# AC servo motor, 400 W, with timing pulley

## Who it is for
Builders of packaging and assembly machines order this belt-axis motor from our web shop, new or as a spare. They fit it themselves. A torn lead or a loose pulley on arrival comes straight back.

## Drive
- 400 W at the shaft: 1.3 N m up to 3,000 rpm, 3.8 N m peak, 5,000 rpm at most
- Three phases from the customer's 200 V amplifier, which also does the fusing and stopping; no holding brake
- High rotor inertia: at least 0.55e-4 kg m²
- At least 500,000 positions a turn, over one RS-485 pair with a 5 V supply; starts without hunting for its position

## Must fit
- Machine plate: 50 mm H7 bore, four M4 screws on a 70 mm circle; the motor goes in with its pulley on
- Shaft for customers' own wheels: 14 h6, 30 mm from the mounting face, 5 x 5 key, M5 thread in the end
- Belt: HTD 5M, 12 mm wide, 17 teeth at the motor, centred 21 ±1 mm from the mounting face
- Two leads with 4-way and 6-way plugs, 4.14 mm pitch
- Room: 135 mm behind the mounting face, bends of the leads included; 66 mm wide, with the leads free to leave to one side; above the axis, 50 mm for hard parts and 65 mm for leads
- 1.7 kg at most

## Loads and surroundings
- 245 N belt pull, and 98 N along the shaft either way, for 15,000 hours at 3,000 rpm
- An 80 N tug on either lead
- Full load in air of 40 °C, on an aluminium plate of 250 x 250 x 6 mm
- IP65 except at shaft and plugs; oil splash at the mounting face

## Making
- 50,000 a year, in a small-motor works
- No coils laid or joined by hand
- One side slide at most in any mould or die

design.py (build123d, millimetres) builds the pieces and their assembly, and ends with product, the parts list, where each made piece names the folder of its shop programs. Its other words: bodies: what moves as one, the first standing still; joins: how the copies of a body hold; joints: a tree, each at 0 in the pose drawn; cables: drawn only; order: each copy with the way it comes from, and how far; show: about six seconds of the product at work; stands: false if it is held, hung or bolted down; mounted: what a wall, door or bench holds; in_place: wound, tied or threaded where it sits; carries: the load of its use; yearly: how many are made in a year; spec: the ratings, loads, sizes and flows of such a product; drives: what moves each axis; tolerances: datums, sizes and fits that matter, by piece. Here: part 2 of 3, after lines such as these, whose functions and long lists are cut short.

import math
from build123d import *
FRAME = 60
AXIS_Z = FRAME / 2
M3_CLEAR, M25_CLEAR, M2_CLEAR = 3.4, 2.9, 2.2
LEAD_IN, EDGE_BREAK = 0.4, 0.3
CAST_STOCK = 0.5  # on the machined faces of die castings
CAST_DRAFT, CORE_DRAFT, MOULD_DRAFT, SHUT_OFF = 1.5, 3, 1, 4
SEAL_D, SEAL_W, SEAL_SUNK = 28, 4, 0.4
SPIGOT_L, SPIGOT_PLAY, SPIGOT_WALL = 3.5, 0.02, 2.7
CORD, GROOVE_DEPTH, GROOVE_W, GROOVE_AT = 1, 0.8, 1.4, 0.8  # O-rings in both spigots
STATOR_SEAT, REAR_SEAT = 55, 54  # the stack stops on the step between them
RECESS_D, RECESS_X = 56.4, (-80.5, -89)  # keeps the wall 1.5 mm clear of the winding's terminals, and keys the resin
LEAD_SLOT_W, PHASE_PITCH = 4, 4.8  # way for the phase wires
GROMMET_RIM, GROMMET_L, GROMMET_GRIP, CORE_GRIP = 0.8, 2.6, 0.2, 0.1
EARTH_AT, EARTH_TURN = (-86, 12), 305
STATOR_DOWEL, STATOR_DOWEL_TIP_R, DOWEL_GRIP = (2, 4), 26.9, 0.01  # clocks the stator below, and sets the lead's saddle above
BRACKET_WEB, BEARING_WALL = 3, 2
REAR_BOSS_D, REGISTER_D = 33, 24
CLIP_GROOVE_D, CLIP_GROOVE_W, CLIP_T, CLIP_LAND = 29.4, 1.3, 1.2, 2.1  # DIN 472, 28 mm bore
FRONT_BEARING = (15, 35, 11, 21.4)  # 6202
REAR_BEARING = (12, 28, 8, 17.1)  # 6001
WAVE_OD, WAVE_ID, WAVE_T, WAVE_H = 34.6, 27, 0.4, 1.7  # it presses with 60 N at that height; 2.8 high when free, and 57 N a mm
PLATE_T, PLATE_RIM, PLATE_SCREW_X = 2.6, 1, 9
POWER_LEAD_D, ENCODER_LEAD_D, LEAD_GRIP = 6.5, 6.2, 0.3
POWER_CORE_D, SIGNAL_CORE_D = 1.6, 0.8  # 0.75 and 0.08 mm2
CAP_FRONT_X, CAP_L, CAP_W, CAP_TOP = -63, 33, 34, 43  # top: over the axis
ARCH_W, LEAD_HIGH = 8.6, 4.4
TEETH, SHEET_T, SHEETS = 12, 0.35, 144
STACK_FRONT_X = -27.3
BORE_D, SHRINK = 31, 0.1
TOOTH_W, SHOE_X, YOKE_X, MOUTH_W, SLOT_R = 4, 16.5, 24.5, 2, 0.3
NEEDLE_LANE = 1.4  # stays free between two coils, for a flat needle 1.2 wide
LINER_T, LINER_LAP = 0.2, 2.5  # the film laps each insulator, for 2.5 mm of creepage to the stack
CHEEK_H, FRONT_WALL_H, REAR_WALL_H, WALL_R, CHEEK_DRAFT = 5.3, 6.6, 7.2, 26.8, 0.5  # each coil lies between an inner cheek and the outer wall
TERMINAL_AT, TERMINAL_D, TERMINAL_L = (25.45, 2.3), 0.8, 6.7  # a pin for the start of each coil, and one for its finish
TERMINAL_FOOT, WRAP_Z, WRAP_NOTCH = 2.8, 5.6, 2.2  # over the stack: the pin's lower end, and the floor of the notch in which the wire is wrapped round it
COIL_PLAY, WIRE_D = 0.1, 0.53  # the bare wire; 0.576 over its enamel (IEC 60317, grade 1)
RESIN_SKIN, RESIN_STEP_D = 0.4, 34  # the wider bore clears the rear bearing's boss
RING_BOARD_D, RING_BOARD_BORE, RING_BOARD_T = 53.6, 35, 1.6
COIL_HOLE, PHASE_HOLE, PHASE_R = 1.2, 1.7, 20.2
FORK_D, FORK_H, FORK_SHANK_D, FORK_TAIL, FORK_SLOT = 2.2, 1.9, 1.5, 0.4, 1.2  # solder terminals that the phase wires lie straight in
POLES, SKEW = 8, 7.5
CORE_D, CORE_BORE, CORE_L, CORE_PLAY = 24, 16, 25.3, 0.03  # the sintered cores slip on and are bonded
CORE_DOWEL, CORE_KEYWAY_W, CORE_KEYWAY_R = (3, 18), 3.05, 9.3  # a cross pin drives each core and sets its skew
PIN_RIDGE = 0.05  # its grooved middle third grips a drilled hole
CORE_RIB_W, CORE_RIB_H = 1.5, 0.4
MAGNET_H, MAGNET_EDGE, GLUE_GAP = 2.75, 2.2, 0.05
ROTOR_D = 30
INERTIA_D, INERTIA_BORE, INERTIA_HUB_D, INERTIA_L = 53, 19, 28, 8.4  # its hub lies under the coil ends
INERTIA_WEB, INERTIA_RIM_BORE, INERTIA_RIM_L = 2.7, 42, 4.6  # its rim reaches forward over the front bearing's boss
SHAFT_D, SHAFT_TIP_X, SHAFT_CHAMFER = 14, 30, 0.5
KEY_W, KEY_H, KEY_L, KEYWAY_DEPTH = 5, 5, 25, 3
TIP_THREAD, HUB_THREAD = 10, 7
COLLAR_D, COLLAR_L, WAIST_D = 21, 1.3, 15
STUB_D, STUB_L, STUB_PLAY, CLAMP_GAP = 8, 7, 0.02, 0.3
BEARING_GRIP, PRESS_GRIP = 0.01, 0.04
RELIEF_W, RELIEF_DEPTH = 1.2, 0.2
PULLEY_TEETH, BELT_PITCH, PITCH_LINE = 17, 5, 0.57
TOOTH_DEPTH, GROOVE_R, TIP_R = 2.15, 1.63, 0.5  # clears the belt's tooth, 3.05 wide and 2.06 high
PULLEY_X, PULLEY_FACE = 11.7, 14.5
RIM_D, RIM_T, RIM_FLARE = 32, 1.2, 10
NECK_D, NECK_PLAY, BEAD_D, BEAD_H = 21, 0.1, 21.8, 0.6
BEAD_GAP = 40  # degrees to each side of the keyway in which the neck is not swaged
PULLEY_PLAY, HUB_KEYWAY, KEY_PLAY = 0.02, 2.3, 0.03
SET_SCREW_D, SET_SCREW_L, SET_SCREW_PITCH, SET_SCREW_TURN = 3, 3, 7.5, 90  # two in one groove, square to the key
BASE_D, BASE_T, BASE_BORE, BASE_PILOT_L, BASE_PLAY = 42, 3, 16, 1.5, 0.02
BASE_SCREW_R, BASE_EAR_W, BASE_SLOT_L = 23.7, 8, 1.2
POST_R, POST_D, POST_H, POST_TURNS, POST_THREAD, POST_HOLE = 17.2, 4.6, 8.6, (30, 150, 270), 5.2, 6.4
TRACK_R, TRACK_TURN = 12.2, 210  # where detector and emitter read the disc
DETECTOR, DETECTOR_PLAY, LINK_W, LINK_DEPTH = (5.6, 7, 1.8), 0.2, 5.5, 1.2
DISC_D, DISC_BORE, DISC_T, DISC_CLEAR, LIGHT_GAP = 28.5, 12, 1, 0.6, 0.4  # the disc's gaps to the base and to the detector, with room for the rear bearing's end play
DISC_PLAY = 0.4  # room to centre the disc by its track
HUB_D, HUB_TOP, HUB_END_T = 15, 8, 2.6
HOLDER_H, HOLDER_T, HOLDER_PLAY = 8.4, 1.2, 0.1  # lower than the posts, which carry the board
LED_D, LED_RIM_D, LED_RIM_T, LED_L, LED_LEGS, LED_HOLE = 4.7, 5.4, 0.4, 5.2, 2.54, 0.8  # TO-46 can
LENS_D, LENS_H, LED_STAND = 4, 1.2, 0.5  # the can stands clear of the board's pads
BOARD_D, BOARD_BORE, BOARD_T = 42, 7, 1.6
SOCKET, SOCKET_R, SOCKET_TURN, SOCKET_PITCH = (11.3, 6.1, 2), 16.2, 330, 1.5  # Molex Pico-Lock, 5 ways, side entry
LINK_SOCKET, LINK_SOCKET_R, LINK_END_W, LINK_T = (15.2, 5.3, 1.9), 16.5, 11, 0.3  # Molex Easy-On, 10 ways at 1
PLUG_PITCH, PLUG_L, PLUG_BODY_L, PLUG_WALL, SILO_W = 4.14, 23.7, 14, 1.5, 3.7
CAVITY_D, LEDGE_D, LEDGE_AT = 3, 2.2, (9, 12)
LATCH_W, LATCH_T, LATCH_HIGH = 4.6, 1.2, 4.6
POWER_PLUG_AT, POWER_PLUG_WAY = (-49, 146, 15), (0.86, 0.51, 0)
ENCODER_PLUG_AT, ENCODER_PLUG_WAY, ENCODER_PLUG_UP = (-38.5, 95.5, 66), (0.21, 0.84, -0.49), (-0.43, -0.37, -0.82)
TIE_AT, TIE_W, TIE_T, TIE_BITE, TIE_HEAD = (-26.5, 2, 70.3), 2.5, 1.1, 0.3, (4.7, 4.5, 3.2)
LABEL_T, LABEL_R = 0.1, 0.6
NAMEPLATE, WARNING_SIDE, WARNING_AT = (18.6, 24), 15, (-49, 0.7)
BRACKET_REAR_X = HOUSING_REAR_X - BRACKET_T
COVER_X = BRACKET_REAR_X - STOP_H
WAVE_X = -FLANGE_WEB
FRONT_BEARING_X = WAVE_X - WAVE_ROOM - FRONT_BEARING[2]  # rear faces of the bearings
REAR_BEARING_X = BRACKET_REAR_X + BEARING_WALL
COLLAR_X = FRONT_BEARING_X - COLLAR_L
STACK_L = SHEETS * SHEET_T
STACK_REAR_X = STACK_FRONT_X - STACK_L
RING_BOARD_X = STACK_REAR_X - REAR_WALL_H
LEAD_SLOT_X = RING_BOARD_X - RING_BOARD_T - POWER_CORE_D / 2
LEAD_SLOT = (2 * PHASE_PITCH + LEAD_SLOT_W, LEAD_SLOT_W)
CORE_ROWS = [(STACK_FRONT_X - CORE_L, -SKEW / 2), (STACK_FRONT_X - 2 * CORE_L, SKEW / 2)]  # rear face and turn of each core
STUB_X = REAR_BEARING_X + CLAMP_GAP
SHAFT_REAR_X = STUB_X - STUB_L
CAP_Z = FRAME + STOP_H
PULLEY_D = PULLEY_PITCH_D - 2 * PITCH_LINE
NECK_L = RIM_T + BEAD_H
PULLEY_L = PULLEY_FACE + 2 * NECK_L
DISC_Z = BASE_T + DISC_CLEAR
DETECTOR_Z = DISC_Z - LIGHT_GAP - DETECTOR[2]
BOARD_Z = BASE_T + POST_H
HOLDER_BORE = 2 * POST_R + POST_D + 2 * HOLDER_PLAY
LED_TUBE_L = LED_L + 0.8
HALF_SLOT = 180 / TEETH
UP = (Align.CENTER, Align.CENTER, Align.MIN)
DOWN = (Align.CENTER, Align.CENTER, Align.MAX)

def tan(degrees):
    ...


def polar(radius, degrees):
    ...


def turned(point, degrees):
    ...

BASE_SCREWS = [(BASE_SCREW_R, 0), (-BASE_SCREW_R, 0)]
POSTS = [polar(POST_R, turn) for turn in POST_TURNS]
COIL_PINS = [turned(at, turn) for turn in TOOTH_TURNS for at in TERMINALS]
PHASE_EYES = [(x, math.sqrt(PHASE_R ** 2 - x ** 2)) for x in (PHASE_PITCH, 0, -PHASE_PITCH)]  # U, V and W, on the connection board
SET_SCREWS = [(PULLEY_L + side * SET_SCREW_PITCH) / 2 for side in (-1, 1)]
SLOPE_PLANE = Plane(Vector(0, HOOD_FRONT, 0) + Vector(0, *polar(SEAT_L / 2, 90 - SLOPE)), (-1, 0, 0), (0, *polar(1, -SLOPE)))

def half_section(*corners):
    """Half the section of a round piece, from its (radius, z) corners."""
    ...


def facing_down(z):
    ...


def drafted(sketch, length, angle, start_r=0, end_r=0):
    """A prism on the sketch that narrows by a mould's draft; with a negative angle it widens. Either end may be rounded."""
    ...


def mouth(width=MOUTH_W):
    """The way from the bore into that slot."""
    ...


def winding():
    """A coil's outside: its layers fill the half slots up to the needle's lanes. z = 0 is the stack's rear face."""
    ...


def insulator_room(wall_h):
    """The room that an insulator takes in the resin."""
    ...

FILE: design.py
def make_encapsulation():
    """Resin between the coils, and round their ends, the connection board and all its joints. It is poured in the housing round a mandrel, and bonds to the bore; z = 0 is the stack's rear face."""
    recess, end = (x - STACK_REAR_X for x in RECESS_X)
    step, front, leads = -CHEEK_H - RESIN_SKIN, STACK_L + FRONT_WALL_H + RESIN_SKIN, LEAD_SLOT_X - STACK_REAR_X
    with BuildPart() as resin:
        revolve(half_section((BORE_D / 2, 0), (REAR_SEAT / 2, 0), (REAR_SEAT / 2, recess), (RECESS_D / 2, recess), (RECESS_D / 2, end), (RESIN_STEP_D / 2, end),
                             (RESIN_STEP_D / 2, step), (BORE_D / 2, step)), Axis.Z)
        revolve(half_section((BORE_D / 2, STACK_L), (STATOR_SEAT / 2, STACK_L), (STATOR_SEAT / 2, front), (BORE_D / 2, front)), Axis.Z)
        with BuildSketch():  # in the slot mouths
            with PolarLocations(0, TEETH):
                add(mouth())
            Circle(BORE_D / 2, mode=Mode.SUBTRACT)
        extrude(amount=STACK_L)
        with BuildSketch(Plane.XY.offset(-LINER_LAP)):  # the lined slots
            RegularPolygon(YOKE_X, TEETH, major_radius=False, rotation=HALF_SLOT)
            RegularPolygon(SHOE_X, TEETH, major_radius=False, rotation=HALF_SLOT, mode=Mode.SUBTRACT)
        extrude(amount=STACK_L + 2 * LINER_LAP, mode=Mode.SUBTRACT)
        for plane, wall_h in ((Plane((0, 0, 0), (-1, 0, 0), (0, 0, -1)), REAR_WALL_H), (Plane.XY.offset(STACK_L), FRONT_WALL_H)):
            with Locations(plane):
                add(insulator_room(wall_h), mode=Mode.SUBTRACT)
        with PolarLocations(0, TEETH):
            add(winding(), mode=Mode.SUBTRACT)
        with BuildSketch(Plane.XY.offset(-LINER_LAP)):  # in the needle's lanes
            with PolarLocations(SHOE_X, TEETH, HALF_SLOT):
                Rectangle(FRAME / 2, NEEDLE_LANE, align=(Align.MIN, Align.CENTER))
            RegularPolygon(YOKE_X - LINER_T - COIL_PLAY, TEETH, major_radius=False, rotation=HALF_SLOT, mode=Mode.INTERSECT)
        extrude(amount=STACK_L + 2 * LINER_LAP)
        with Locations(*[(x, y, -TERMINAL_FOOT) for x, y in COIL_PINS]):
            Cylinder(TERMINAL_D / 2, TERMINAL_L, align=DOWN, mode=Mode.SUBTRACT)
        with BuildSketch(facing_down(-REAR_WALL_H)):
            Circle(RING_BOARD_D / 2)
            Circle(RING_BOARD_BORE / 2, mode=Mode.SUBTRACT)
        extrude(amount=RING_BOARD_T, mode=Mode.SUBTRACT)
        with Locations(*[(x, y, FORK_TAIL - REAR_WALL_H) for x, y in PHASE_EYES]):
            Cylinder(FORK_D / 2, FORK_TAIL + RING_BOARD_T + FORK_H, align=DOWN, mode=Mode.SUBTRACT)
        with Locations(*[Plane((x, y, leads), (1, 0, 0), (0, 1, 0)) for x, y in PHASE_EYES]):  # the phase wires
            Cylinder(POWER_CORE_D / 2 + 0.05, FRAME / 2, align=UP, mode=Mode.SUBTRACT)
        with BuildSketch(Plane((0, FRAME / 2 - GROMMET_L, leads), (1, 0, 0), (0, 1, 0))):
            SlotOverall(*[size + GROMMET_GRIP for size in LEAD_SLOT])
        extrude(amount=GROMMET_L, mode=Mode.SUBTRACT)
        with Locations(Plane((EARTH_AT[1], FRAME / 2, EARTH_AT[0] - STACK_REAR_X), (1, 0, 0), (0, 1, 0))):  # the earth screw's tip
            Cylinder(3 / 2, EARTH_SCREW_L - TAG_T, align=DOWN, mode=Mode.SUBTRACT)
    return resin.part


def make_connection_board():
    with BuildPart() as board:
        with BuildSketch():
            Circle(RING_BOARD_D / 2)
            Circle(RING_BOARD_BORE / 2, mode=Mode.SUBTRACT)
            with Locations(*COIL_PINS):
                Circle(COIL_HOLE / 2, mode=Mode.SUBTRACT)
            with Locations(*PHASE_EYES):
                Circle(PHASE_HOLE / 2, mode=Mode.SUBTRACT)
        extrude(amount=RING_BOARD_T)
    return board.part


def make_phase_terminal():
    """z = 0 lies on the board, and the fork's slot runs along y."""
    with BuildPart() as fork:
        Cylinder(FORK_D / 2, FORK_H, align=UP)
        Cylinder(FORK_SHANK_D / 2, RING_BOARD_T + FORK_TAIL, align=DOWN)
        with Locations((0, 0, (POWER_CORE_D - FORK_SLOT) / 2)):
            Box(FORK_SLOT, 2 * FORK_D, FORK_H, align=UP, mode=Mode.SUBTRACT)
    return fork.part


# ================================================================ rotor
CORES_REAR_X = CORE_ROWS[-1][0]
CORE_DOWELS = [Plane((0, 0, x + CORE_L / 2), (0, 0, 1), (*polar(1, turn), 0)) for x, turn in CORE_ROWS]  # in the shaft
SHAFT_FRONT_STEPS = [  # diameter, and the shoulder that each runs up to, from the tip
    (SHAFT_D, WAVE_X - 1), (FRONT_BEARING[0] + BEARING_GRIP, FRONT_BEARING_X)]
SHAFT_REAR_STEPS = [  # the same from the rear end
    (STUB_D - STUB_PLAY, STUB_X), (REAR_BEARING[0] + BEARING_GRIP, REAR_BEARING_X + REAR_BEARING[2]), (WAIST_D, CORES_REAR_X - LEAD_IN),
    (CORE_BORE - CORE_PLAY, STACK_FRONT_X), (INERTIA_BORE + PRESS_GRIP, COLLAR_X)]
SHAFT_RELIEFS = [  # diameter, and where the groove begins, at each ground shoulder
    (SHAFT_FRONT_STEPS[0][0], SHAFT_FRONT_STEPS[0][1]), (SHAFT_FRONT_STEPS[1][0], FRONT_BEARING_X),
    *[(d, z - RELIEF_W) for d, z in SHAFT_REAR_STEPS if d != WAIST_D]]


def shaft_corners(steps, end, way):
    """One half of the shaft, from its end at z = end to the collar, each step with its lead-in."""
    corners, z, last = [], end, 0
    for d, shoulder in steps:
        lead = min(SHAFT_CHAMFER, 0.6 * (d - last) / 2)
        corners += [(d / 2 - lead, z), (d / 2, z + way * lead), (d / 2, shoulder)]
        z, last = shoulder, d
    return corners + [(COLLAR_D / 2, z)]


def make_shaft():
    with BuildPart() as shaft:
        revolve(half_section((0, SHAFT_TIP_X), *shaft_corners(SHAFT_FRONT_STEPS, SHAFT_TIP_X, -1), *shaft_corners(SHAFT_REAR_STEPS, SHAFT_REAR_X, 1)[::-1], (0, SHAFT_REAR_X)), Axis.Z)
        for d, z in SHAFT_RELIEFS:
            floor = d / 2 - RELIEF_DEPTH
            revolve(half_section((floor, z), (FRAME, z), (FRAME, z + RELIEF_W), (floor, z + RELIEF_W)), Axis.Z, mode=Mode.SUBTRACT)
        for plane, d, core, depth in ((Plane.XY.offset(SHAFT_TIP_X), 5, 4.2, TIP_THREAD), (facing_down(SHAFT_REAR_X), 3, 2.5, HUB_THREAD)):
            with Locations(plane):
                CounterSinkHole(d / 2, d / 2 + 0.6, depth, 90)
                Cylinder(core / 2, depth + d / 2, align=DOWN, mode=Mode.SUBTRACT)
        with BuildSketch(Plane((SHAFT_D / 2 - KEYWAY_DEPTH, 0, SHAFT_TIP_X), (0, 0, 1), (1, 0, 0))):
            SlotOverall(2 * KEY_L, KEY_W)
        extrude(amount=KEY_H, mode=Mode.SUBTRACT)
        with Locations(*CORE_DOWELS):
            Hole(CORE_DOWEL[0] / 2)
    return shaft.part


def make_key():
    """One round end; the square one lies at x = 0."""
    with BuildPart() as key:
        with BuildSketch():
            SlotOverall(2 * KEY_L, KEY_W)
        extrude(amount=KEY_H)
        chamfer(key.edges().group_by(Axis.Z)[0] + key.edges().group_by(Axis.Z)[-1], 0.3)
        split(bisect_by=Plane.YZ, keep=Keep.BOTTOM)
    return key.part


def core_outline():
    with BuildSketch() as outline:
        Circle(CORE_D / 2)
        with PolarLocations(CORE_D / 2, POLES, 180 / POLES):  # ribs that set the magnets
            RectangleRounded(2 * CORE_RIB_H, CORE_RIB_W, 0.2)
    return outline.sketch


def core_keyways():
    """Two, under opposite poles, so that the core goes on either way round."""
    with BuildSketch() as keyways:
        RectangleRounded(2 * CORE_KEYWAY_R, CORE_KEYWAY_W, 0.3)
    return keyways.sketch


def make_rotor_core():
    with BuildPart() as core:
        extrude(core_outline(), amount=CORE_L)
        Hole(CORE_BORE / 2)
        chamfer(core.edges().filter_by(GeomType.CIRCLE).filter_by(lambda e: abs(e.radius - CORE_BORE / 2) < 1e-6), 0.3)
        extrude(core_keyways(), amount=CORE_L, mode=Mode.SUBTRACT)
    return core.part


def magnet_section():
    """Crowned, on the pole along +x."""
    seat = CORE_D / 2 + GLUE_GAP
    half = 180 / POLES - math.degrees(math.asin((CORE_RIB_W / 2 + GLUE_GAP) / seat))
    with BuildSketch() as section:
        with BuildLine():
            under = ThreePointArc(polar(seat, -half), (seat, 0), polar(seat, half))
            crown = ThreePointArc(polar(seat + MAGNET_EDGE, -half), (seat + MAGNET_H, 0), polar(seat + MAGNET_EDGE, half))
            Line(under @ 0, crown @ 0)
            Line(under @ 1, crown @ 1)
        make_face()
    return section.sketch


def make_magnet():
    with BuildPart() as magnet:
        extrude(magnet_section(), amount=CORE_L - 2 * GLUE_GAP, dir=(0, 0, 1))
    return magnet.part


def make_magnet_wrap():  # its resin fills the valleys between the crowns
    with BuildPart() as wrap:
        for row, turn in enumerate((SKEW / 2, -SKEW / 2)):
            with BuildSketch(Plane.XY.offset(row * CORE_L)):
                Circle(ROTOR_D / 2)
                Circle(CORE_D / 2 + GLUE_GAP + MAGNET_EDGE - 0.3, mode=Mode.SUBTRACT)
                with PolarLocations(0, POLES, turn):
                    add(magnet_section(), mode=Mode.SUBTRACT)
            extrude(amount=CORE_L)
    return wrap.part


def inertia_corners():
    """From the face on the shaft's collar: the front side from the bore outward, then the rear side from the rim inward."""
    bore, hub, rim, outside, front, c = INERTIA_BORE / 2, INERTIA_HUB_D / 2, INERTIA_RIM_BORE / 2, INERTIA_D / 2, -INERTIA_RIM_L, LEAD_IN
    return ([(bore, c), (bore + c, 0), (rim, 0), (rim, front + c), (rim + c, front), (outside - c, front), (outside, front + c)],
            [(outside, INERTIA_WEB - c), (outside - c, INERTIA_WEB), (hub, INERTIA_WEB), (hub, INERTIA_L - c), (hub - c, INERTIA_L), (bore + c, INERTIA_L), (bore, INERTIA_L - c)])


def make_inertia_ring():
    front, rear = inertia_corners()
    with BuildPart() as ring:
        revolve(half_section(*front, *rear), Axis.Z)
    return ring.part


# ================================================================ pulley
def pulley_outline():
    with BuildSketch() as outline:
        Circle(PULLEY_D / 2)
        with PolarLocations(PULLEY_D / 2 - TOOTH_DEPTH + GROOVE_R, PULLEY_TEETH, SET_SCREW_TURN):
            Circle(GROOVE_R, mode=Mode.SUBTRACT)
        fillet([v for v in outline.vertices() if math.hypot(v.X, v.Y) > PULLEY_D / 2 - 1e-3], TIP_R)
    return outline.sketch


def set_screw_planes(radius):
    return [Plane((*polar(radius, SET_SCREW_TURN), z), (0, 0, 1), (*polar(1, SET_SCREW_TURN), 0)) for z in SET_SCREWS]


def pulley_body(neck_l, swaged):
    """With its necks as turned, or as swaged over the two flanges."""
    bore, ends = (SHAFT_D + PULLEY_PLAY) / 2, (NECK_L - neck_l, NECK_L + PULLEY_FACE + neck_l)
    with BuildPart() as pulley:
        with BuildSketch(Plane.XY.offset(NECK_L)):
            add(pulley_outline())
        extrude(amount=PULLEY_FACE)
        with Locations((0, 0, PULLEY_L / 2)):
            Cylinder(NECK_D / 2, ends[1] - ends[0])
        if swaged:
            with BuildSketch(Plane.XY, Plane.XY.offset(PULLEY_L - BEAD_H)):
                Circle(BEAD_D / 2)
                Polygon((0, 0), polar(BEAD_D, -BEAD_GAP), polar(BEAD_D, BEAD_GAP), align=None, mode=Mode.SUBTRACT)
            extrude(amount=BEAD_H)
        revolve(half_section((0, ends[0]), (bore + 0.3, ends[0]), (bore, ends[0] + 0.3), (bore, ends[1] - 0.3), (bore + 0.3, ends[1]), (0, ends[1])), Axis.Z, mode=Mode.SUBTRACT)
        Box(SHAFT_D / 2 + HUB_KEYWAY, KEY_W + KEY_PLAY, 3 * PULLEY_L, align=(Align.MIN, Align.CENTER, Align.CENTER), mode=Mode.SUBTRACT)
        with Locations(*set_screw_planes(0)):
            Cylinder(SET_SCREW_D / 2, PULLEY_D, align=UP, mode=Mode.SUBTRACT)
    return pulley.part


def make_pulley():
    return pulley_body(NECK_L, True)


def rim_corners(inner, outer):
    """A pulley flange's side toward the belt: flat over the teeth, then flared."""
    return [(inner, 0), (PULLEY_D / 2, 0), (outer, (outer - PULLEY_D / 2) * tan(RIM_FLARE))]


def make_pulley_flange():
    face = rim_corners((NECK_D + NECK_PLAY) / 2, RIM_D / 2)
    with BuildPart() as rim:
        revolve(half_section(*face, *[(r, z + RIM_T) for r, z in face[::-1]]), Axis.Z)
    return rim.part


# ================================================================ encoder: z runs rearward from the bracket
def base_casting():
    """As it leaves the die, which parts at the face toward the bracket."""
    s = CAST_STOCK
    with BuildPart() as casting:
        with BuildSketch(Plane.XY.offset(-s)) as plan:
            Circle(BASE_D / 2)
            RectangleRounded(2 * BASE_SCREW_R + 6, BASE_EAR_W, 2.5)
            fillet([v for v in plan.vertices() if abs(math.hypot(v.X, v.Y) - BASE_D / 2) < 1e-6 and abs(v.Y) > 1], 1)
        add(drafted(plan.sketch, BASE_T + s, 2 * CAST_DRAFT))
        with Locations((0, 0, -s)):
            Cone(REGISTER_D / 2 + s - 0.05, REGISTER_D / 2 + s + 0.05, BASE_PILOT_L, align=DOWN)
        with Locations(*[(x, y, BASE_T) for x, y in POSTS]):
            Cone(POST_D / 2, POST_D / 2 - POST_H * tan(CAST_DRAFT + 0.5), POST_H, align=UP)
        with Locations((0, 0, -BASE_PILOT_L - s)):
            Cone(BASE_BORE / 2, BASE_BORE / 2 + 0.35, BASE_T + BASE_PILOT_L + s, align=UP, mode=Mode.SUBTRACT)
        with BuildSketch(Plane.XY.offset(DETECTOR_Z)) as pocket:  # the detector's pocket
            with PolarLocations(TRACK_R, 1, TRACK_TURN):
                RectangleRounded(DETECTOR[0] + DETECTOR_PLAY, DETECTOR[1] + DETECTOR_PLAY, 0.8)
        add(drafted(pocket.sketch, BASE_T - DETECTOR_Z, -2 * CORE_DRAFT), mode=Mode.SUBTRACT)
        with BuildSketch(Plane.XY.offset(BASE_T - LINK_DEPTH)) as channel:  # the way out for its flexible link
            with PolarLocations(TRACK_R, 1, TRACK_TURN):
                Rectangle(BASE_D / 2, LINK_W, align=(Align.MIN, Align.CENTER))
        add(drafted(channel.sketch, LINK_DEPTH, -3 * CORE_DRAFT), mode=Mode.SUBTRACT)
        with BuildSketch(Plane.XY.offset(-s)) as slots:  # slots, to set the zero
            with Locations(*BASE_SCREWS):
                SlotCenterToCenter(BASE_SLOT_L, M25_CLEAR - 0.2, rotation=90)
        add(drafted(slots.sketch, BASE_T + s, -2 * CORE_DRAFT), mode=Mode.SUBTRACT)
    return casting.part


def base_pilot_corners():
    r = (REGISTER_D - BASE_PLAY) / 2
    return [(r - 0.3, -BASE_PILOT_L), (r, 0.3 - BASE_PILOT_L), (r, 0)]


def make_encoder_base():
    with BuildPart() as base:
        add(base_casting())
        revolve(half_section((0, -BASE_PILOT_L), *base_pilot_corners(), (FRAME, 0), (FRAME, -BASE_T), (0, -BASE_T)), Axis.Z, mode=Mode.SUBTRACT)
        with Locations(*[(x, y, BOARD_Z) for x, y in POSTS]):  # M2
            Hole(2 / 2, POST_THREAD)
            Hole(1.6 / 2, POST_HOLE)
    return base.part


def hub_corners():
    """Outside from the nose that clamps the bearing to the screw's face, and the bore from the nose."""
    spigot, bore, floor = (DISC_BORE - DISC_PLAY) / 2, STUB_D / 2, HUB_TOP - HUB_END_T
    return ([(HUB_D / 2 - 0.3, -BEARING_WALL), (HUB_D / 2, 0.3 - BEARING_WALL), (HUB_D / 2, DISC_Z), (spigot, DISC_Z), (spigot, HUB_TOP - 0.3), (spigot - 0.3, HUB_TOP)],
            [(bore + 0.3, -BEARING_WALL), (bore, 0.3 - BEARING_WALL), (bore, floor), (M3_CLEAR / 2, floor), (M3_CLEAR / 2, HUB_TOP)])


def make_encoder_hub():
    outside, inside = hub_corners()
    with BuildPart() as hub:
        revolve(half_section(*outside, *inside[::-1]), Axis.Z)
    return hub.part


def make_code_disc():
    with BuildPart() as disc:
        Cylinder(DISC_D / 2, DISC_T, align=UP)
        Hole(DISC_BORE / 2)
    return disc.part


def make_emitter_holder():
    """The dust ring between base and board, with the arm that holds the emitter over the track; z = 0 lies on the base."""
    r, lean = HOLDER_BORE / 2, HOLDER_H * tan(MOULD_DRAFT / 2)
    with BuildPart() as holder:
        revolve(half_section((r + lean, 0), (r + HOLDER_T - lean, 0), (r + HOLDER_T, HOLDER_H), (r, HOLDER_H)), Axis.Z)
        with BuildSketch(facing_down(HOLDER_H)) as arm:
            with PolarLocations(TRACK_R, 1, -TRACK_TURN):
                Rectangle(r + 0.3 - TRACK_R, LED_RIM_D, align=(Align.MIN, Align.CENTER))
        add(drafted(arm.sketch, HOLDER_T, MOULD_DRAFT))
        with BuildSketch(facing_down(HOLDER_H)) as webs:  # the arm's web, and a lug each side of one post
            with PolarLocations(TRACK_R, 1, -TRACK_TURN):
                Rectangle(r + 0.5 - TRACK_R, HOLDER_T, align=(Align.MIN, Align.CENTER))
            with PolarLocations(POST_R + 1.2, 1, -POST_TURNS[-1]):
                with GridLocations(0, POST_D + HOLDER_T + 2 * HOLDER_PLAY, 1, 2):
                    Rectangle(3, HOLDER_T)
        add(drafted(webs.sketch, LED_TUBE_L, MOULD_DRAFT / 2))
        with Locations((*polar(TRACK_R, TRACK_TURN), HOLDER_H)):
            Cone(LED_RIM_D / 2 + 1, LED_RIM_D / 2 + 1.1, LED_TUBE_L, align=DOWN)
            Cone(LED_D / 2 + 0.05, LED_D / 2 + 0.12, LED_TUBE_L, align=DOWN, mode=Mode.SUBTRACT)
            Cylinder(LED_RIM_D / 2 + 0.1, LED_STAND + LED_RIM_T, align=DOWN, mode=Mode.SUBTRACT)
    return holder.part


LED_HOLES = [turned((TRACK_R, side * LED_LEGS / 2), TRACK_TURN) for side in (1, -1)]


def make_encoder_board():
    with BuildPart() as board:
        with BuildSketch():
            Circle(BOARD_D / 2)
            for places, d in (([(0, 0)], BOARD_BORE), (POSTS, M2_CLEAR), (LED_HOLES, LED_HOLE)):
                with Locations(*places):
                    Circle(d / 2, mode=Mode.SUBTRACT)
        extrude(amount=BOARD_T)
    return board.part


def make_detector():
    with BuildPart() as detector:
        with BuildSketch():
            RectangleRounded(*DETECTOR[:2], 0.8)
        extrude(amount=DETECTOR[2] / 2)
        with Locations((0, 0, DETECTOR[2] / 2)):  # the chip under its glass
            Box(DETECTOR[0] - 1.6, DETECTOR[1] - 2, DETECTOR[2] / 2, align=UP)
    return detector.part


def make_emitter():
    """A point source at the focus of its lens: the light crosses the disc parallel within 1.5 degrees."""
    with BuildPart() as led:
        Cylinder(LED_RIM_D / 2, LED_RIM_T, align=UP)
        Cylinder(LED_D / 2, LED_L - LENS_H, align=UP)
        Cylinder(LENS_D / 2, LED_L, align=UP)
        fillet(led.edges().sort_by(Axis.Z)[-1], LENS_H - 0.01)
        with GridLocations(LED_LEGS, 0, 2, 1):
            Cylinder(0.45 / 2, LED_STAND + BOARD_T + 1, align=DOWN)
    return led.part


SOCKET_WALL, PLUG_OUT, ARM_T, BARB, BARB_Y = 0.6, 1.5, 0.5, 0.35, (0.2, 1.6)  # the plug's side latches


def make_board_socket():
    """Its mouth faces +y."""
    w, deep, high = SOCKET
    with BuildPart() as socket:
        Box(w, deep, high, align=UP)
        with Locations((0, deep / 2, high / 2)):
            Box(w - 2 * SOCKET_WALL, 2 * (deep - 1), high - SOCKET_WALL, mode=Mode.SUBTRACT)
            with Locations((SOCKET_PITCH, 0, high / 2)):  # keyway
                Box(0.8, 2 * (deep - 1), high, mode=Mode.SUBTRACT)
        with Locations((0, sum(BARB_Y) / 2, high / 2)):  # windows for the latches
            Box(w, BARB_Y[1] - BARB_Y[0] + 0.1, high - SOCKET_WALL, mode=Mode.SUBTRACT)
    return socket.part


def make_link_socket():
    """Its mouth faces +y."""
    w, deep, high = LINK_SOCKET
    with BuildPart() as socket:
        Box(w, deep, high, align=UP)
        with Locations((0, deep / 2, high / 2)):
            Box(LINK_END_W, deep, 2 * LINK_T, mode=Mode.SUBTRACT)
    return socket.part


def make_board_plug():
    """In the socket's coordinates."""
    w, deep, high = SOCKET
    nose, tail, side = 1 - deep / 2, deep / 2 + PLUG_OUT, w / 2 - SOCKET_WALL
    body = side - ARM_T - 2 * BARB
    with BuildPart() as plug:
        with BuildSketch(Plane.XY.offset(SOCKET_WALL / 2)):
            Polygon((0, nose), (side, nose), (side, BARB_Y[0]), (side + BARB, BARB_Y[1]), (side, BARB_Y[1]), (side, tail), (side - ARM_T, tail),
                    (side - ARM_T, nose + ARM_T), (body, nose + ARM_T), (body, tail), (0, tail), align=None)
            mirror(about=Plane.YZ)
        extrude(amount=high - SOCKET_WALL)
        with Locations((SOCKET_PITCH, nose, high / 2)):  # key
            Box(0.6, tail - nose, high / 2, align=(Align.CENTER, Align.MIN, Align.MIN))
    return plug.part


# ================================================================ plugs, tie and labels
def plug_ways(columns):
    return [((c - (columns - 1) / 2) * PLUG_PITCH, row * PLUG_PITCH / 2) for row in (1, -1) for c in range(columns)]


ENCODER_WAYS = plug_ways(3)[:3] + plug_ways(3)[4:]  # one of the six stays empty


def plug_housing(columns):
    """The wires enter at z = 0; the latch lies toward +y."""
    top = PLUG_PITCH + PLUG_WALL / 2
    with BuildPart() as plug:
        with BuildSketch():
            RectangleRounded(columns * PLUG_PITCH + PLUG_WALL, 2 * top, 0.5)
        extrude(amount=PLUG_BODY_L)
        with BuildSketch():
            with Locations(*plug_ways(columns)):
                RectangleRounded(SILO_W, SILO_W, 1)
            with Locations(plug_ways(columns)[0]):  # one square silo keys the plug
                Rectangle(SILO_W, SILO_W)
        extrude(amount=PLUG_L)
        with BuildSketch(Plane.ZY):  # thumb pad, pivot and hook
            y, under = top + LATCH_HIGH, top + LATCH_HIGH - LATCH_T
            Polygon((1, y), (PLUG_BODY_L, y - 0.6), (PLUG_L - 0.5, y - 1.6), (PLUG_L - 0.5, under - 1.4), (PLUG_L - 2.6, under - 2.8), (PLUG_L - 2.6, under - 1.4),
                    (PLUG_BODY_L, under - 0.6), (PLUG_BODY_L, top), (PLUG_BODY_L - 2, top), (PLUG_BODY_L - 2, under - 0.6), (1, under), align=None)
        extrude(amount=LATCH_W / 2, both=True)
        with Locations(*[(side * (LATCH_W / 2 + 1.2), top, 0) for side in (1, -1)]):  # guards beside the latch
            Box(1, LATCH_HIGH - 1, PLUG_BODY_L, align=(Align.CENTER, Align.MIN, Align.MIN))
        with Locations(*plug_ways(columns)):
            Cylinder(LEDGE_D / 2, PLUG_L, align=UP, mode=Mode.SUBTRACT)
            Cylinder(CAVITY_D / 2, LEDGE_AT[0], align=UP, mode=Mode.SUBTRACT)
            with Locations((0, 0, LEDGE_AT[1])):
                Cylinder(CAVITY_D / 2, PLUG_L, align=UP, mode=Mode.SUBTRACT)
    return plug.part


def make_power_plug():
    return plug_housing(2)


def make_encoder_plug():
    return plug_housing(3)


def make_crimp_contact():  # barrel, neck in the housing's ledge, lances and pin
    back, front = LEDGE_AT
    with BuildPart() as contact:
        revolve(half_section((0.9, 3), (1.4, 3), (1.4, back), (LEDGE_D / 2 - 0.05, back), (LEDGE_D / 2 - 0.05, front), (1.42, front), (0.7, front + 3),
                             (0.7, PLUG_L - 2), (0.3, PLUG_L - 1), (0, PLUG_L - 1), (0, back - 2), (0.9, back - 2)), Axis.Z)
    return contact.part


TIE_RISE = (POWER_LEAD_D + ENCODER_LEAD_D) / 2


def make_cable_tie():
    """Round both leads, which run along z; the power lead's middle is the origin."""
    with BuildPart() as tie:
        with BuildSketch():
            with Locations((0, TIE_RISE / 2)):
                SlotCenterToCenter(TIE_RISE, POWER_LEAD_D + 2 * (TIE_T - TIE_BITE), rotation=90)
                SlotCenterToCenter(TIE_RISE, POWER_LEAD_D - 2 * TIE_BITE, rotation=90, mode=Mode.SUBTRACT)
        extrude(amount=TIE_W / 2, both=True)
        with Locations((-1.5, -POWER_LEAD_D / 2 - TIE_HEAD[2] / 2 - 0.05)):
            Box(TIE_HEAD[0], TIE_HEAD[2], TIE_HEAD[1])
            with Locations((-1, -TIE_HEAD[2] / 2)):  # the cut tail
                Box(TIE_T, 2, TIE_W)
    return tie.part


def make_nameplate():  # blank
    with BuildPart() as label:
        with BuildSketch():
            RectangleRounded(*NAMEPLATE, LABEL_R)
        extrude(amount=LABEL_T)
    return label.part


def warning_corners():
    return [polar(WARNING_SIDE / math.sqrt(3), turn) for turn in (90, 210, 330)]


def make_warning_label():  # blank
    with BuildPart() as label:
        with BuildSketch() as shape:
            Polygon(*warning_corners(), align=None)
            fillet(shape.vertices(), 2 * LABEL_R)
        extrude(amount=LABEL_T)
    return label.part


# ================================================================ standard parts
def shank(d, length):
    return half_section((0, 0), (d / 2, 0), (d / 2, 0.12 * d - length), (0.38 * d, -length), (0, -length))


def make_cap_screw(length):
    """ISO 4762, M3."""
    with BuildPart() as screw:
        Cylinder(5.5 / 2, 3, align=UP)
        chamfer(screw.edges().sort_by(Axis.Z)[-1], 0.3)
        with BuildSketch(Plane.XY.offset(3)):
            RegularPolygon(2.5 / 2, 6, major_radius=False)
        extrude(amount=-1.65, mode=Mode.SUBTRACT)
        revolve(shank(3, length), Axis.Z)
    return screw.part


def make_pan_screw(d, length):
    """ISO 7045, and the tapping screw of 2.2."""
    head, high = {2: (4, 1.6), 2.2: (4.2, 1.83), 2.5: (5, 2.1), 3: (5.6, 2.4)}[d]
    with BuildPart() as screw:
        Cylinder(head / 2, high, align=UP)
        fillet(screw.edges().sort_by(Axis.Z)[-1], high / 2)
        with BuildSketch(facing_down(high)):
            Rectangle(0.55 * head, 0.14 * head)
            Rectangle(0.14 * head, 0.55 * head)
        extrude(amount=0.55 * high, mode=Mode.SUBTRACT)
        revolve(half_section((0, 0), (d / 2, 0), (d / 2, 0.8 * d - length), (0.2, -length), (0, -length)) if d == 2.2 else shank(d, length), Axis.Z)
    return screw.part


def make_set_screw(d, length):
    """ISO 4026."""
    with BuildPart() as screw:
        revolve(shank(d, length), Axis.Z)
        with BuildSketch():
            RegularPolygon(d / 4, 6, major_radius=False)
        extrude(amount=-0.39 * length, mode=Mode.SUBTRACT)
    return screw.part


def make_dowel(d, length):
    """ISO 8734, m6."""
    with BuildPart() as dowel:
        Cylinder((d + DOWEL_GRIP) / 2, length, align=UP)
        chamfer(dowel.edges().filter_by(GeomType.CIRCLE), 0.1 * d)
    return dowel.part


def make_grooved_pin(d, length):
    """ISO 8742. The ridges of its three grooves are one band."""
    with BuildPart() as pin:
        Cylinder(d / 2, length)
        chamfer(pin.edges().filter_by(GeomType.CIRCLE), 0.1 * d)
        Cylinder((d + PIN_RIDGE) / 2, length / 3)
    return pin.part


def ball_track(bore, outside, width):
    with BuildSketch(Plane.XZ) as track:
        with Locations(((bore + outside) / 4, width / 2)):
            Circle(0.15 * (outside - bore))
    return track.sketch


def make_inner_ring(bore, outside, width, ring):
    with BuildPart() as inner:
        Cylinder(ring / 2, width, align=UP)
        Hole(bore / 2)
        revolve(ball_track(bore, outside, width), Axis.Z, mode=Mode.SUBTRACT)
    return inner.part


def make_outer_ring(bore, outside, width, ring):
    # Balls, cage and shields are one solid with it
    r, lip, gap = outside / 2, outside / 2 - (outside - ring) / 6, ring / 2 + 0.05
    with BuildPart() as outer:
        revolve(half_section((gap, 0.3), (lip, 0.3), (lip, 0), (r - 0.3, 0), (r, 0.3), (r, width - 0.3), (r - 0.3, width), (lip, width), (lip, width - 0.3), (gap, width - 0.3)), Axis.Z)
        revolve(ball_track(bore, outside, width), Axis.Z)
    return outer.part


def make_o_ring(bore):
    with BuildPart() as ring:
        Torus((bore + CORD) / 2, CORD / 2)
    return ring.part


def make_oil_seal():
    """Its closed side lies on z = 0; lip and garter spring face the oil of whatever the motor is bolted to."""
    r, h, w = SHAFT_D / 2, (SEAL_D - SHAFT_D) / 2, SEAL_W
    ring = [(0.93, 0), (1, 0.1), (1, 0.9), (0.96, 1), (0.8, 1), (0.77, 0.95), (0.77, 0.28)]
    lip = [(0.4, 0.28), (0.33, 0.42), (0.4, 0.56), (0.4, 0.76), (0.5, 0.8), (0.5, 0.88), (0.42, 0.95), (0.23, 0.95), (0, 0.72), (0.205, 0.28), (0.22, 0)]
    with BuildPart() as seal:
        with BuildSketch(Plane.XZ):
            Polygon(*[(r + a * h, b * w) for a, b in ring], *[(r + a * w, b * w) for a, b in lip], align=None)
            with Locations((r + 0.45 * w, 0.66 * w)):
                Circle(0.09 * w)
        revolve(axis=Axis.Z)
    return seal.part

def make_wave_washer():
    rise = (WAVE_H - WAVE_T) / 2
    waves = [Edge.make_spline([(*polar(d / 2, a), rise + polar(rise, 3 * a)[0]) for a in range(0, 360, 10)], periodic=True) for d in (WAVE_ID, WAVE_OD)]
    with BuildPart() as washer:
        extrude(Face.make_surface_from_curves(*waves), amount=WAVE_T, dir=(0, 0, 1))
    return washer.part


def make_circlip():
    """DIN 472, as sprung into its groove."""
    outer, lug, back, hole, gap = CLIP_GROOVE_D / 2, 4.8, 2.9, 2, 5.4
    reach = outer - lug + hole
    turn = math.degrees(math.asin((gap / 2 + hole) / reach))
    with BuildPart() as ring:
        with BuildSketch() as flat:
            Circle(outer + back)
            with Locations((0, -0.2 * back)):
                Circle(outer - 0.8 * back, mode=Mode.SUBTRACT)
            with Locations(Rot(0, 0, turn) * Pos(-gap / 4, -outer)):
                Rectangle(2 * hole + gap / 2, 2 * lug)
            mirror(about=Plane.YZ)
            Circle(outer, mode=Mode.INTERSECT)
            Rectangle(gap, 2 * outer, align=(Align.CENTER, Align.MAX), mode=Mode.SUBTRACT)
            fillet(flat.vertices(), 0.2 * back)
            with Locations(polar(reach, turn - 90), polar(reach, -turn - 90)):
                Circle(hole / 2, mode=Mode.SUBTRACT)
        extrude(amount=CLIP_T)
    return ring.part


TAG_T, TAG_RING, TAG_W, TAG_BEND, TAG_EYE, TAG_RISE = 0.5, 5.5, 3, 3.6, 3, 45
TAG_TEETH, TAG_TOOTH, EARTH_SCREW_L = 8, 0.6, 5


def make_earth_tag():
    """Pressed flat; its teeth bite through the anodising and lock the screw."""
    with BuildPart() as tag:
        Cylinder(TAG_RING / 2, TAG_T, align=UP)
        Box(TAG_BEND, TAG_W, TAG_T, align=(Align.MIN, Align.CENTER, Align.MIN))
        with Locations(Location((TAG_BEND, 0, TAG_T / 2), (90, 0, 0))):
            Cylinder(TAG_T / 2, TAG_W)
        with Locations(Location((TAG_BEND, 0, TAG_T / 2), (0, -TAG_RISE, 0))):
            Box(TAG_EYE, TAG_W, TAG_T, align=(Align.MIN, Align.CENTER, Align.CENTER))
            with Locations((TAG_EYE, 0)):
                Cylinder(TAG_W / 2, TAG_T)
                Cylinder(1.4 / 2, 3 * TAG_T, mode=Mode.SUBTRACT)
        Hole(3.2 / 2)
        with PolarLocations(3.2 / 2, TAG_TEETH):
            Box(2 * TAG_TOOTH, TAG_TOOTH, 3 * TAG_T, mode=Mode.SUBTRACT)
    return tag.part


# ================================================================ places
def forward(x, turn=0):
    """On the motor's axis at x, with z toward the shaft's tip and y up."""
    return Location(Plane((x, 0, AXIS_Z), (0, 1, 0), (1, 0, 0))) * Rot(0, 0, turn)


def rearward(x, turn=0):
    """On the motor's axis at x, with z toward the cover and y up."""
    return Location(Plane((x, 0, AXIS_Z), (0, -1, 0), (-1, 0, 0))) * Rot(0, 0, turn)


def spot(place, *point):
    return [round(v, 2) for v in (place * Pos(*point)).position]


def way(place, *direction):
    return [round(v, 3) for v in (place * Pos(*direction)).position - place.position]


CAP = Pos(CAP_FRONT_X, 0, CAP_Z)
HOOD = rearward(COVER_X) * Location(SLOPE_PLANE)
ENCODER = rearward(BRACKET_REAR_X)
READER = ENCODER * Rot(0, 0, TRACK_TURN)
BOARD_SOCKET = ENCODER * Rot(0, 0, SOCKET_TURN - 90) * Pos(0, SOCKET_R, BOARD_Z + BOARD_T)
RING_BOARD = rearward(RING_BOARD_X)
EARTH = Pos(*EARTH_AT, FRAME) * Rot(0, 0, EARTH_TURN)
POWER_PLUG = Location(Plane(POWER_PLUG_AT, Vector(0, 0, 1).cross(Vector(POWER_PLUG_WAY)), POWER_PLUG_WAY))
ENCODER_PLUG = Location(Plane(ENCODER_PLUG_AT, Vector(ENCODER_PLUG_UP).cross(Vector(ENCODER_PLUG_WAY)), ENCODER_PLUG_WAY))


def names(piece, first, last):
    return [f"{piece}-{k}" for k in range(first, last + 1)]


def made(folder, material, finish, **more):
    return {"folder": folder, "material": material, "finish": finish, **more}


def bought(name, material, finish, grams, **more):
    return {"bought": name, "material": material, "finish": finish, "grams": grams, **more}


def put(copies, come_from, travel):
    return {"put": copies if isinstance(copies, list) else [copies], "from": come_from, "travel": travel}


def cable(d, finish, *points):
    return {"d": d, "finish": finish, "through": [["frame", *point] for point in points]}


def spigot_bands(seat, z, way):
    """Tolerances of an end shield's spigot and of its O-ring groove."""
    return [{"at": [(seat - SPIGOT_PLAY) / 2, 0, z + way * GROOVE_AT / 2], "size": "h6", "position": 0.03, "ra": 1.6},
            {"at": [seat / 2 - GROOVE_DEPTH, 0, z + way * (GROOVE_AT + GROOVE_W / 2)], "size": "JS8", "ra": 1.6}]


FRONT, REAR, ABOVE = [1, 0, 0], [-1, 0, 0], [0, 0, 1]
BLACK, CAST = "#2b2e31 plastic", "#9b9a96 aluminium"
STACK, LINERS, PINS = names("Stator lamination", 1, SHEETS), names("Slot liner", 1, TEETH), names("Coil terminal", 1, 2 * TEETH)
COILS, FORKS = names("Stator coil", 1, TEETH), names("Phase terminal", 1, 3)
INSULATORS = ["Tooth insulator-1", "Terminal insulator-1"]
MAGNET_ROWS = [names("Rotor magnet", 1, POLES), names("Rotor magnet", POLES + 1, 2 * POLES)]
POWER_CONTACTS, ENCODER_CONTACTS = names("Crimp contact", 1, 4), names("Crimp contact", 5, 9)

JACKET_X, JACKET_Z = -13, -4.3  # where the jackets end inside cap and hood
POWER_COLOURS = ["#c8284a plastic", "white plastic", "black plastic", "#8fb02a plastic"]  # U, V, W, earth
SIGNAL_COLOURS = ["white plastic", "black plastic", "#9cc3e6 plastic", "#7a4a6a plastic", "#30343a plastic"]  # 5 V, 0 V, PS, /PS, screen
POWER_TO_TIE = [(spot(CAP, JACKET_X, 0, LEAD_HIGH), FRONT), (spot(CAP, 1, 0, LEAD_HIGH), FRONT), ([-48, 0.5, 67], [1, 0.05, 0.2]), (list(TIE_AT), [1, 0.08, 0.05])]
POWER_FROM_TIE = [POWER_TO_TIE[-1], ([-13, 6.5, 70.3], [0.85, 0.5, -0.13]), ([-5, 35, 60.3], [0, 0.92, -0.4]), ([-11.5, 57, 50], [-0.4, 0.83, -0.38]), ([-33, 85, 37], [-0.55, 0.77, -0.33]),
                  ([-49, 108, 27], [-0.5, 0.8, -0.33])]
POWER_SLEEVE = [POWER_FROM_TIE[-1], ([-58, 128, 20], [-0.2, 0.93, -0.3])]
ENCODER_JACKET = [(spot(HOOD, 0, 0, JACKET_Z), way(HOOD, 0, 0, 1)), (spot(HOOD, 0, 0, PLATE_T), way(HOOD, 0, 0, 1)), ([-89, 0, 79.4], [0.93, 0, 0.36]), ([-70, 0, 81.9], [1, 0, -0.02]),
                  ([-49, 0.5, 79.8], [1, 0.04, -0.18]), ([TIE_AT[0], TIE_AT[1], TIE_AT[2] + TIE_RISE], [1, 0.1, -0.05]), ([-6, 9, 75.8], [0.87, 0.5, -0.06]),
                  ([7, 31.5, 72], [0, 0.98, -0.22]), ([-8, 55, 63], [-0.7, 0.6, -0.38]), ([-25, 66, 55], [-0.88, 0.47, 0])]
ENCODER_SLEEVE = [ENCODER_JACKET[-1], ([-39.5, 79, 64.5], [-0.2, 0.68, 0.7])]


def core_to_plug(d, finish, sleeve, plug, at):
    """A core from the end of a lead's sleeve into its contact."""
    start = Vector(sleeve[0]) + Vector(way(plug, *at, 0)) * 0.4
    return cable(d, finish, ([round(v, 2) for v in start], sleeve[1]), (spot(plug, *at, 0), way(plug, 0, 0, 1)), (spot(plug, *at, LEDGE_AT[0] - 2), way(plug, 0, 0, 1)))


def phase_wire(finish, eye):
    """From its terminal on the connection board, straight up through the grommet, and round into the lead."""
    x, y, z = spot(RING_BOARD, *eye, RING_BOARD_T + POWER_CORE_D / 2)
    side, bend, top = round(y / PHASE_PITCH), 3 * POWER_CORE_D, FRAME + GROMMET_RIM
    return cable(POWER_CORE_D, finish, ([x, y, z], ABOVE), ([x, y, top], ABOVE), ([x + bend, y - side, top + bend], [1, -0.4 * side, 0]),
                 (spot(CAP, JACKET_X, 1.5 * side, LEAD_HIGH - 1.3 * (side == 0)), [1, -0.2 * side, -0.3]))


# The earth core lies in a loop over the phases, with 12 mm more slack than they have: it is the last to go taut.
EARTH_LOOP = [(spot(CAP, JACKET_X, 0, LEAD_HIGH + 1.5), [-0.9, -0.4, 0.2]), ([-84.4, -4, 68.1], [-1, 0, 0.1]), ([-90, 1.4, 66.7], [0, 1, -0.3]),
              (spot(EARTH, TAG_BEND + polar(TAG_EYE, TAG_RISE)[0], 0, polar(TAG_EYE, TAG_RISE)[1] + TAG_T), [0.9, 0, -0.4])]
CORE_LOOP_R, CORE_LOOP_TURNS = 24.8, (-5, 30, 62)  # the signal cores run round the board, so that they can be plugged in with the cover lifted


def signal_wire(finish, k):
    """From the plug on the encoder board into the lead."""
    heights = [BOARD_Z + level + (k - 2) * SIGNAL_CORE_D for level in (2.4, 1, -1)]
    return cable(SIGNAL_CORE_D, finish, (spot(BOARD_SOCKET, (2 - k) * SOCKET_PITCH, SOCKET[1] / 2 + PLUG_OUT, SOCKET[2] / 2), way(BOARD_SOCKET, 0, 1, 0)),
                 *[(spot(ENCODER, *polar(CORE_LOOP_R, turn), z), way(ENCODER, *polar(1, turn + 90), 0)) for turn, z in zip(CORE_LOOP_TURNS, heights)],
                 (spot(ENCODER, (k - 2) * SIGNAL_CORE_D, FRAME / 2 - 1, BOARD_Z - 1.2), way(ENCODER, -0.2, 1, 0)), (spot(HOOD, (2 - k) * SIGNAL_CORE_D, 0, JACKET_Z), way(HOOD, 0, 0, 1)))


LINK_WAY = [((TRACK_R + DETECTOR[0] / 2, BASE_T - LINK_DEPTH / 2), (1, 0)), ((BASE_D / 2, BASE_T - LINK_DEPTH / 2), (1, 0)), ((BASE_D / 2 + 3, BASE_T + 3), (0, 1)),
            ((BASE_D / 2 + 3, BOARD_Z), (0, 1)), *[((r, BOARD_Z + BOARD_T + LINK_SOCKET[2] / 2), (-1, 0)) for r in (BASE_D / 2 + 0.5, LINK_SOCKET_R)]]

product = {
    "name": "AC servo motor 400 W, 60 mm flange, with timing pulley",
    "yearly": 50000,
    "pieces": {
        "Housing": made("housing", "aluminium 6063-T6", "aluminium"),
        "Front flange": made("front_flange", "aluminium A380", "#b0afac aluminium"),
        "Rear bracket": made("rear_bracket", "aluminium A380", CAST),
        "Encoder cover": made("encoder_cover", "PBT-GF30 V0", BLACK),
        "Lead plate": made("lead_plate", "PBT-GF30 V0", BLACK),
        "Cable cap": made("cable_cap", "PBT-GF30 V0", BLACK),
        "Lead saddle": made("lead_saddle", "PBT-GF30 V0", BLACK),
        "Encoder lead bush": made("encoder_bush", "rubber NBR", "black rubber"),
        "Power lead bush": made("power_bush", "rubber NBR", "black rubber"),
        "Slot grommet": made("slot_grommet", "rubber NBR", "black rubber"),
        "Cover gasket": made("cover_gasket", "silicone", "light grey rubber"),
        "Cap gasket": made("cap_gasket", "silicone", "light grey rubber"),
        "Stator lamination": made("stator_lamination", "electrical steel M270-35A", "steel"),
        "Tooth insulator": made("tooth_insulator", "PBT-GF30 V0", "#e6dfc8 plastic"),
        "Terminal insulator": made("terminal_insulator", "PBT-GF30 V0", "#e6dfc8 plastic"),
        "Connection board": made("connection_board", "FR4", "green plastic"),
        "Shaft": made("shaft", "steel C45", "#8c8780 steel"),
        "Rotor core": made("rotor_core", "sintered steel", "steel"),
        "Inertia ring": made("inertia_ring", "free-cutting steel 11SMnPb30", "steel"),
        "Pulley": made("pulley", "aluminium 6061-T6", "aluminium", set=True),
        "Pulley flange": made("pulley_flange", "aluminium 5052-H32", "aluminium"),
        "Encoder base": made("encoder_base", "aluminium A380", "aluminium"),
        "Encoder hub": made("encoder_hub", "aluminium 6061-T6", "aluminium"),
        "Emitter holder": made("emitter_holder", "PBT-GF30 V0", BLACK),
        "Encoder board": made("encoder_board", "FR4", "green plastic"),
        "Nameplate": made("nameplate", "PET", "white plastic"),
        "Warning label": made("warning_label", "PET", "#e3c414 plastic"),
        # The next three and the wrap are bought as wire, film, resin and tape, and take their shape in the motor
        "Stator coil": bought("enamelled copper wire 0.53 mm, grade 1, class 180, 52 turns", "copper", "copper", 13),
        "Slot liner": bought("slot insulation off the reel, polyester film 0.2 x 55, class F", "PET", "white plastic", 0.4),
        "Stator encapsulation": bought("filled epoxy potting resin, class F", "epoxy resin", "#e4e0d4 plastic", 38),
        "Rotor magnet": bought("neodymium arc magnet N48SH, 9.1 x 2.75 x 25.2, crowned", "neodymium", "nickel", 4.3),
        "Rotor wrap": bought("glass banding tape with resin, 0.2 mm", "glass fibre", "#c9b377 plastic", 4),
        "Coil terminal": bought("coil former terminal pin 0.8 x 6.7, pointed, knurled", "phosphor bronze, tinned", "tinned", 0.03),
        "Phase terminal": bought("forked solder terminal 2.2 x 1.9, for a 1.7 mm board hole, 15 A", "brass, tinned", "tinned", 0.06),
        "Stator dowel": bought("hardened dowel pin 2 m6 x 4, ISO 8734", "steel", "bright steel", 0.1),
        "Core dowel": bought("grooved pin 3 x 18, centre grooves, ISO 8742", "steel", "bright steel", 1),
        "Lead ferrule": bought("crimp ferrule with flange, strain relief for a 6.2 mm cable, 120 N", "brass, tinned", "tinned", 0.7),
        "Front bearing outer ring": {"bought": "BEARING 6202"},
        "Front bearing inner ring": {"bought": "BEARING 6202"},
        "Rear bearing outer ring": {"bought": "BEARING 6001"},
        "Rear bearing inner ring": {"bought": "BEARING 6001"},
        "Wave washer": bought("wave spring washer for bearing 6202, 34.6 x 27 x 0.4, 60 N", "spring steel", "bright steel", 1.1, flexible=True),
        "Circlip": bought("bore circlip DIN 472 28 x 1.2, groove 29.4 x 1.3", "spring steel", "blackened spring steel", 1.8, flexible=True),
        "Oil seal": bought("rotary shaft seal 14 x 28 x 4, type A, nbr", "rubber", "black rubber", 3),
        "Front O-ring": {"bought": "ORING 53x1"},
        "Rear O-ring": {"bought": "ORING 52x1"},
        "Key": bought("parallel key DIN6885 5 x 5 x 25, one round end, steel C45", "steel C45", "#8c8780 steel", 4.8),
        "Body screw, thread lock": {"bought": "ISO4762 M3x12", "finish": "blackened steel"},
        "Hub screw, thread lock": {"bought": "ISO4762 M3x8", "finish": "blackened steel"},
        "Set screw, thread lock": {"bought": "ISO4026 M3x3", "finish": "blackened steel"},
        "Cover screw, thread lock": {"bought": "ISO7045 M3x25", "finish": "blackened steel"},
        "Earth screw": {"bought": "ISO7045 M3x5"},
        "Cap screw, thread lock": {"bought": "ISO7045 M2.5x10", "finish": "blackened steel"},  # the compound also seals their holes
        "Base screw, thread lock": {"bought": "ISO7045 M2.5x8"},
        "Board screw, thread lock": {"bought": "ISO7045 M2x6"},
        "Plate screw": {"bought": "TAPPING 2.2x9.5", "finish": "blackened steel"},
        "Earth tag": bought("earth solder tag M3 with locking teeth, short tail bent up 45 deg", "brass, tinned", "tinned", 0.12),
        "Encoder disc": bought("encoder code disc 28.5 x 12 x 1, chrome on glass, 1024 lines, index, and U, V, W tracks for 8 poles", "glass", "clear", 1.4),
        "Encoder detector": bought("optical encoder sensor, phased photodiode array for sine, cosine, index and U, V, W, on a flexible link, 3.3 V, 125 C", "ceramic", "#20242c plastic", 0.2),
        "Encoder emitter": bought("infrared point-source LED with collimating lens, TO-46, 850 nm, 20 mA, 125 C", "steel and glass", "nickel", 0.3),
        "Board socket": bought("board socket Molex Pico-Lock 504050-0591, 5 ways, 3 A, 105 C", "PA6", "black plastic", 0.2),
        "Link socket": bought("flat cable socket Molex Easy-On 200528-0100, 10 ways, 105 C", "PA6", "#efe9d8 plastic", 0.2),
        "Board plug": bought("latching crimp plug Molex Pico-Lock 504051-0501, 5 ways, 3 A, 105 C", "PA6", "black plastic", 0.1),
        "Power plug": bought("plug housing Mini Universal Mate-N-Lok 172167-1, 4 ways, 600 V 9 A", "PA6", "#ddd5bc plastic", 1.7),
        "Encoder plug": bought("plug housing Mini Universal Mate-N-Lok 172168-1, 6 ways", "PA6", "#ddd5bc plastic", 2.2),
        "Crimp contact": bought("crimp pin contact Mini Universal Mate-N-Lok, 9 A", "brass, tinned", "tinned", 0.2),  # the encoder's five have a smaller barrel
        "Cable tie": bought("cable tie 2.5 x 100, nylon, 80 N", "pa66", "black plastic", 0.2, flexible=True),
    },
    "bodies": {
        "frame": ["Housing-1"],
        "rotor": ["Shaft-1", "Inertia ring-1", "Rotor core-1", "Rotor core-2", "Core dowel-1", "Core dowel-2", *MAGNET_ROWS[0], *MAGNET_ROWS[1], "Rotor wrap-1", "Front bearing inner ring-1", "Rear bearing inner ring-1",
                  "Key-1", "Pulley-1", "Pulley flange-1", "Pulley flange-2", *names("Set screw, thread lock", 1, 2), "Encoder hub-1", "Encoder disc-1", "Hub screw, thread lock-1"],
    },
    "joints": [{"name": "shaft", "type": "hinge", "on": "frame", "moves": "rotor", "at": [0, 0, AXIS_Z], "axis": FRONT}],
    # The rated torque holds to 3000 rpm and falls from there to the top speed, 5000 rpm.
    "drives": [{"joint": "shaft", "by": ["Stator encapsulation-1", "Rotor wrap-1"], "rated": 1.3, "peak": 3.8, "speed": 30000, "brake": False}],
    "joins": [
        *[[sheet, "Housing-1", "press"] for sheet in STACK],  # the housing is shrunk on
        *[[a, b, "press"] for a, b in zip(STACK, STACK[1:])],  # interlocked in the die, peg in pit
        *[[coil, insulator, "tie"] for insulator in INSULATORS for coil in COILS],
        *[["Terminal insulator-1", pin, "overmould"] for pin in PINS],
        *[[pin, other, "solder"] for k, pin in enumerate(PINS) for other in (COILS[k // 2], "Connection board-1")],
        *[[fork, "Connection board-1", "solder"] for fork in FORKS],
        *[["Stator encapsulation-1", cast_in, "glue"] for cast_in in [*COILS, *LINERS, *INSULATORS, STACK[0], STACK[-1], "Connection board-1", "Housing-1"]],
        ["Stator dowel-1", "Housing-1", "press"],
        *[[part, "Shaft-1", "press"] for part in ("Inertia ring-1", "Core dowel-1", "Core dowel-2", "Front bearing inner ring-1", "Rear bearing inner ring-1")],
        *[[core, "Shaft-1", "glue"] for core in names("Rotor core", 1, 2)],  # retaining compound for 180 C
        *[[magnet, core, "glue"] for row, core in zip(MAGNET_ROWS, names("Rotor core", 1, 2)) for magnet in row],
        *[["Rotor wrap-1", magnet, "glue"] for row in MAGNET_ROWS for magnet in row],  # by its resin
        *[["Pulley-1", rim, "stake"] for rim in names("Pulley flange", 1, 2)],
        ["Rear bearing outer ring-1", "Rear bracket-1", "glue"],  # retaining compound, which lets go when heated
        ["Key-1", "Shaft-1", "glue"],  # the same
        ["Oil seal-1", "Front flange-1", "press"],  # its rubber jacket is sold 0.2 over the size drawn
        ["Slot grommet-1", "Housing-1", "press"],
        ["Encoder disc-1", "Encoder hub-1", "glue"],
        *[[part, "Encoder base-1", "glue"] for part in ("Encoder detector-1", "Emitter holder-1")],
        *[[part, "Encoder board-1", "solder"] for part in ("Encoder emitter-1", "Board socket-1", "Link socket-1")],
        ["Board plug-1", "Board socket-1", "snap"],
        *[[contact, "Power plug-1", "snap"] for contact in POWER_CONTACTS],
        *[[contact, "Encoder plug-1", "snap"] for contact in ENCODER_CONTACTS],
        ["Nameplate-1", "Encoder cover-1", "glue"],
        ["Warning label-1", "Housing-1", "glue"],
    ],
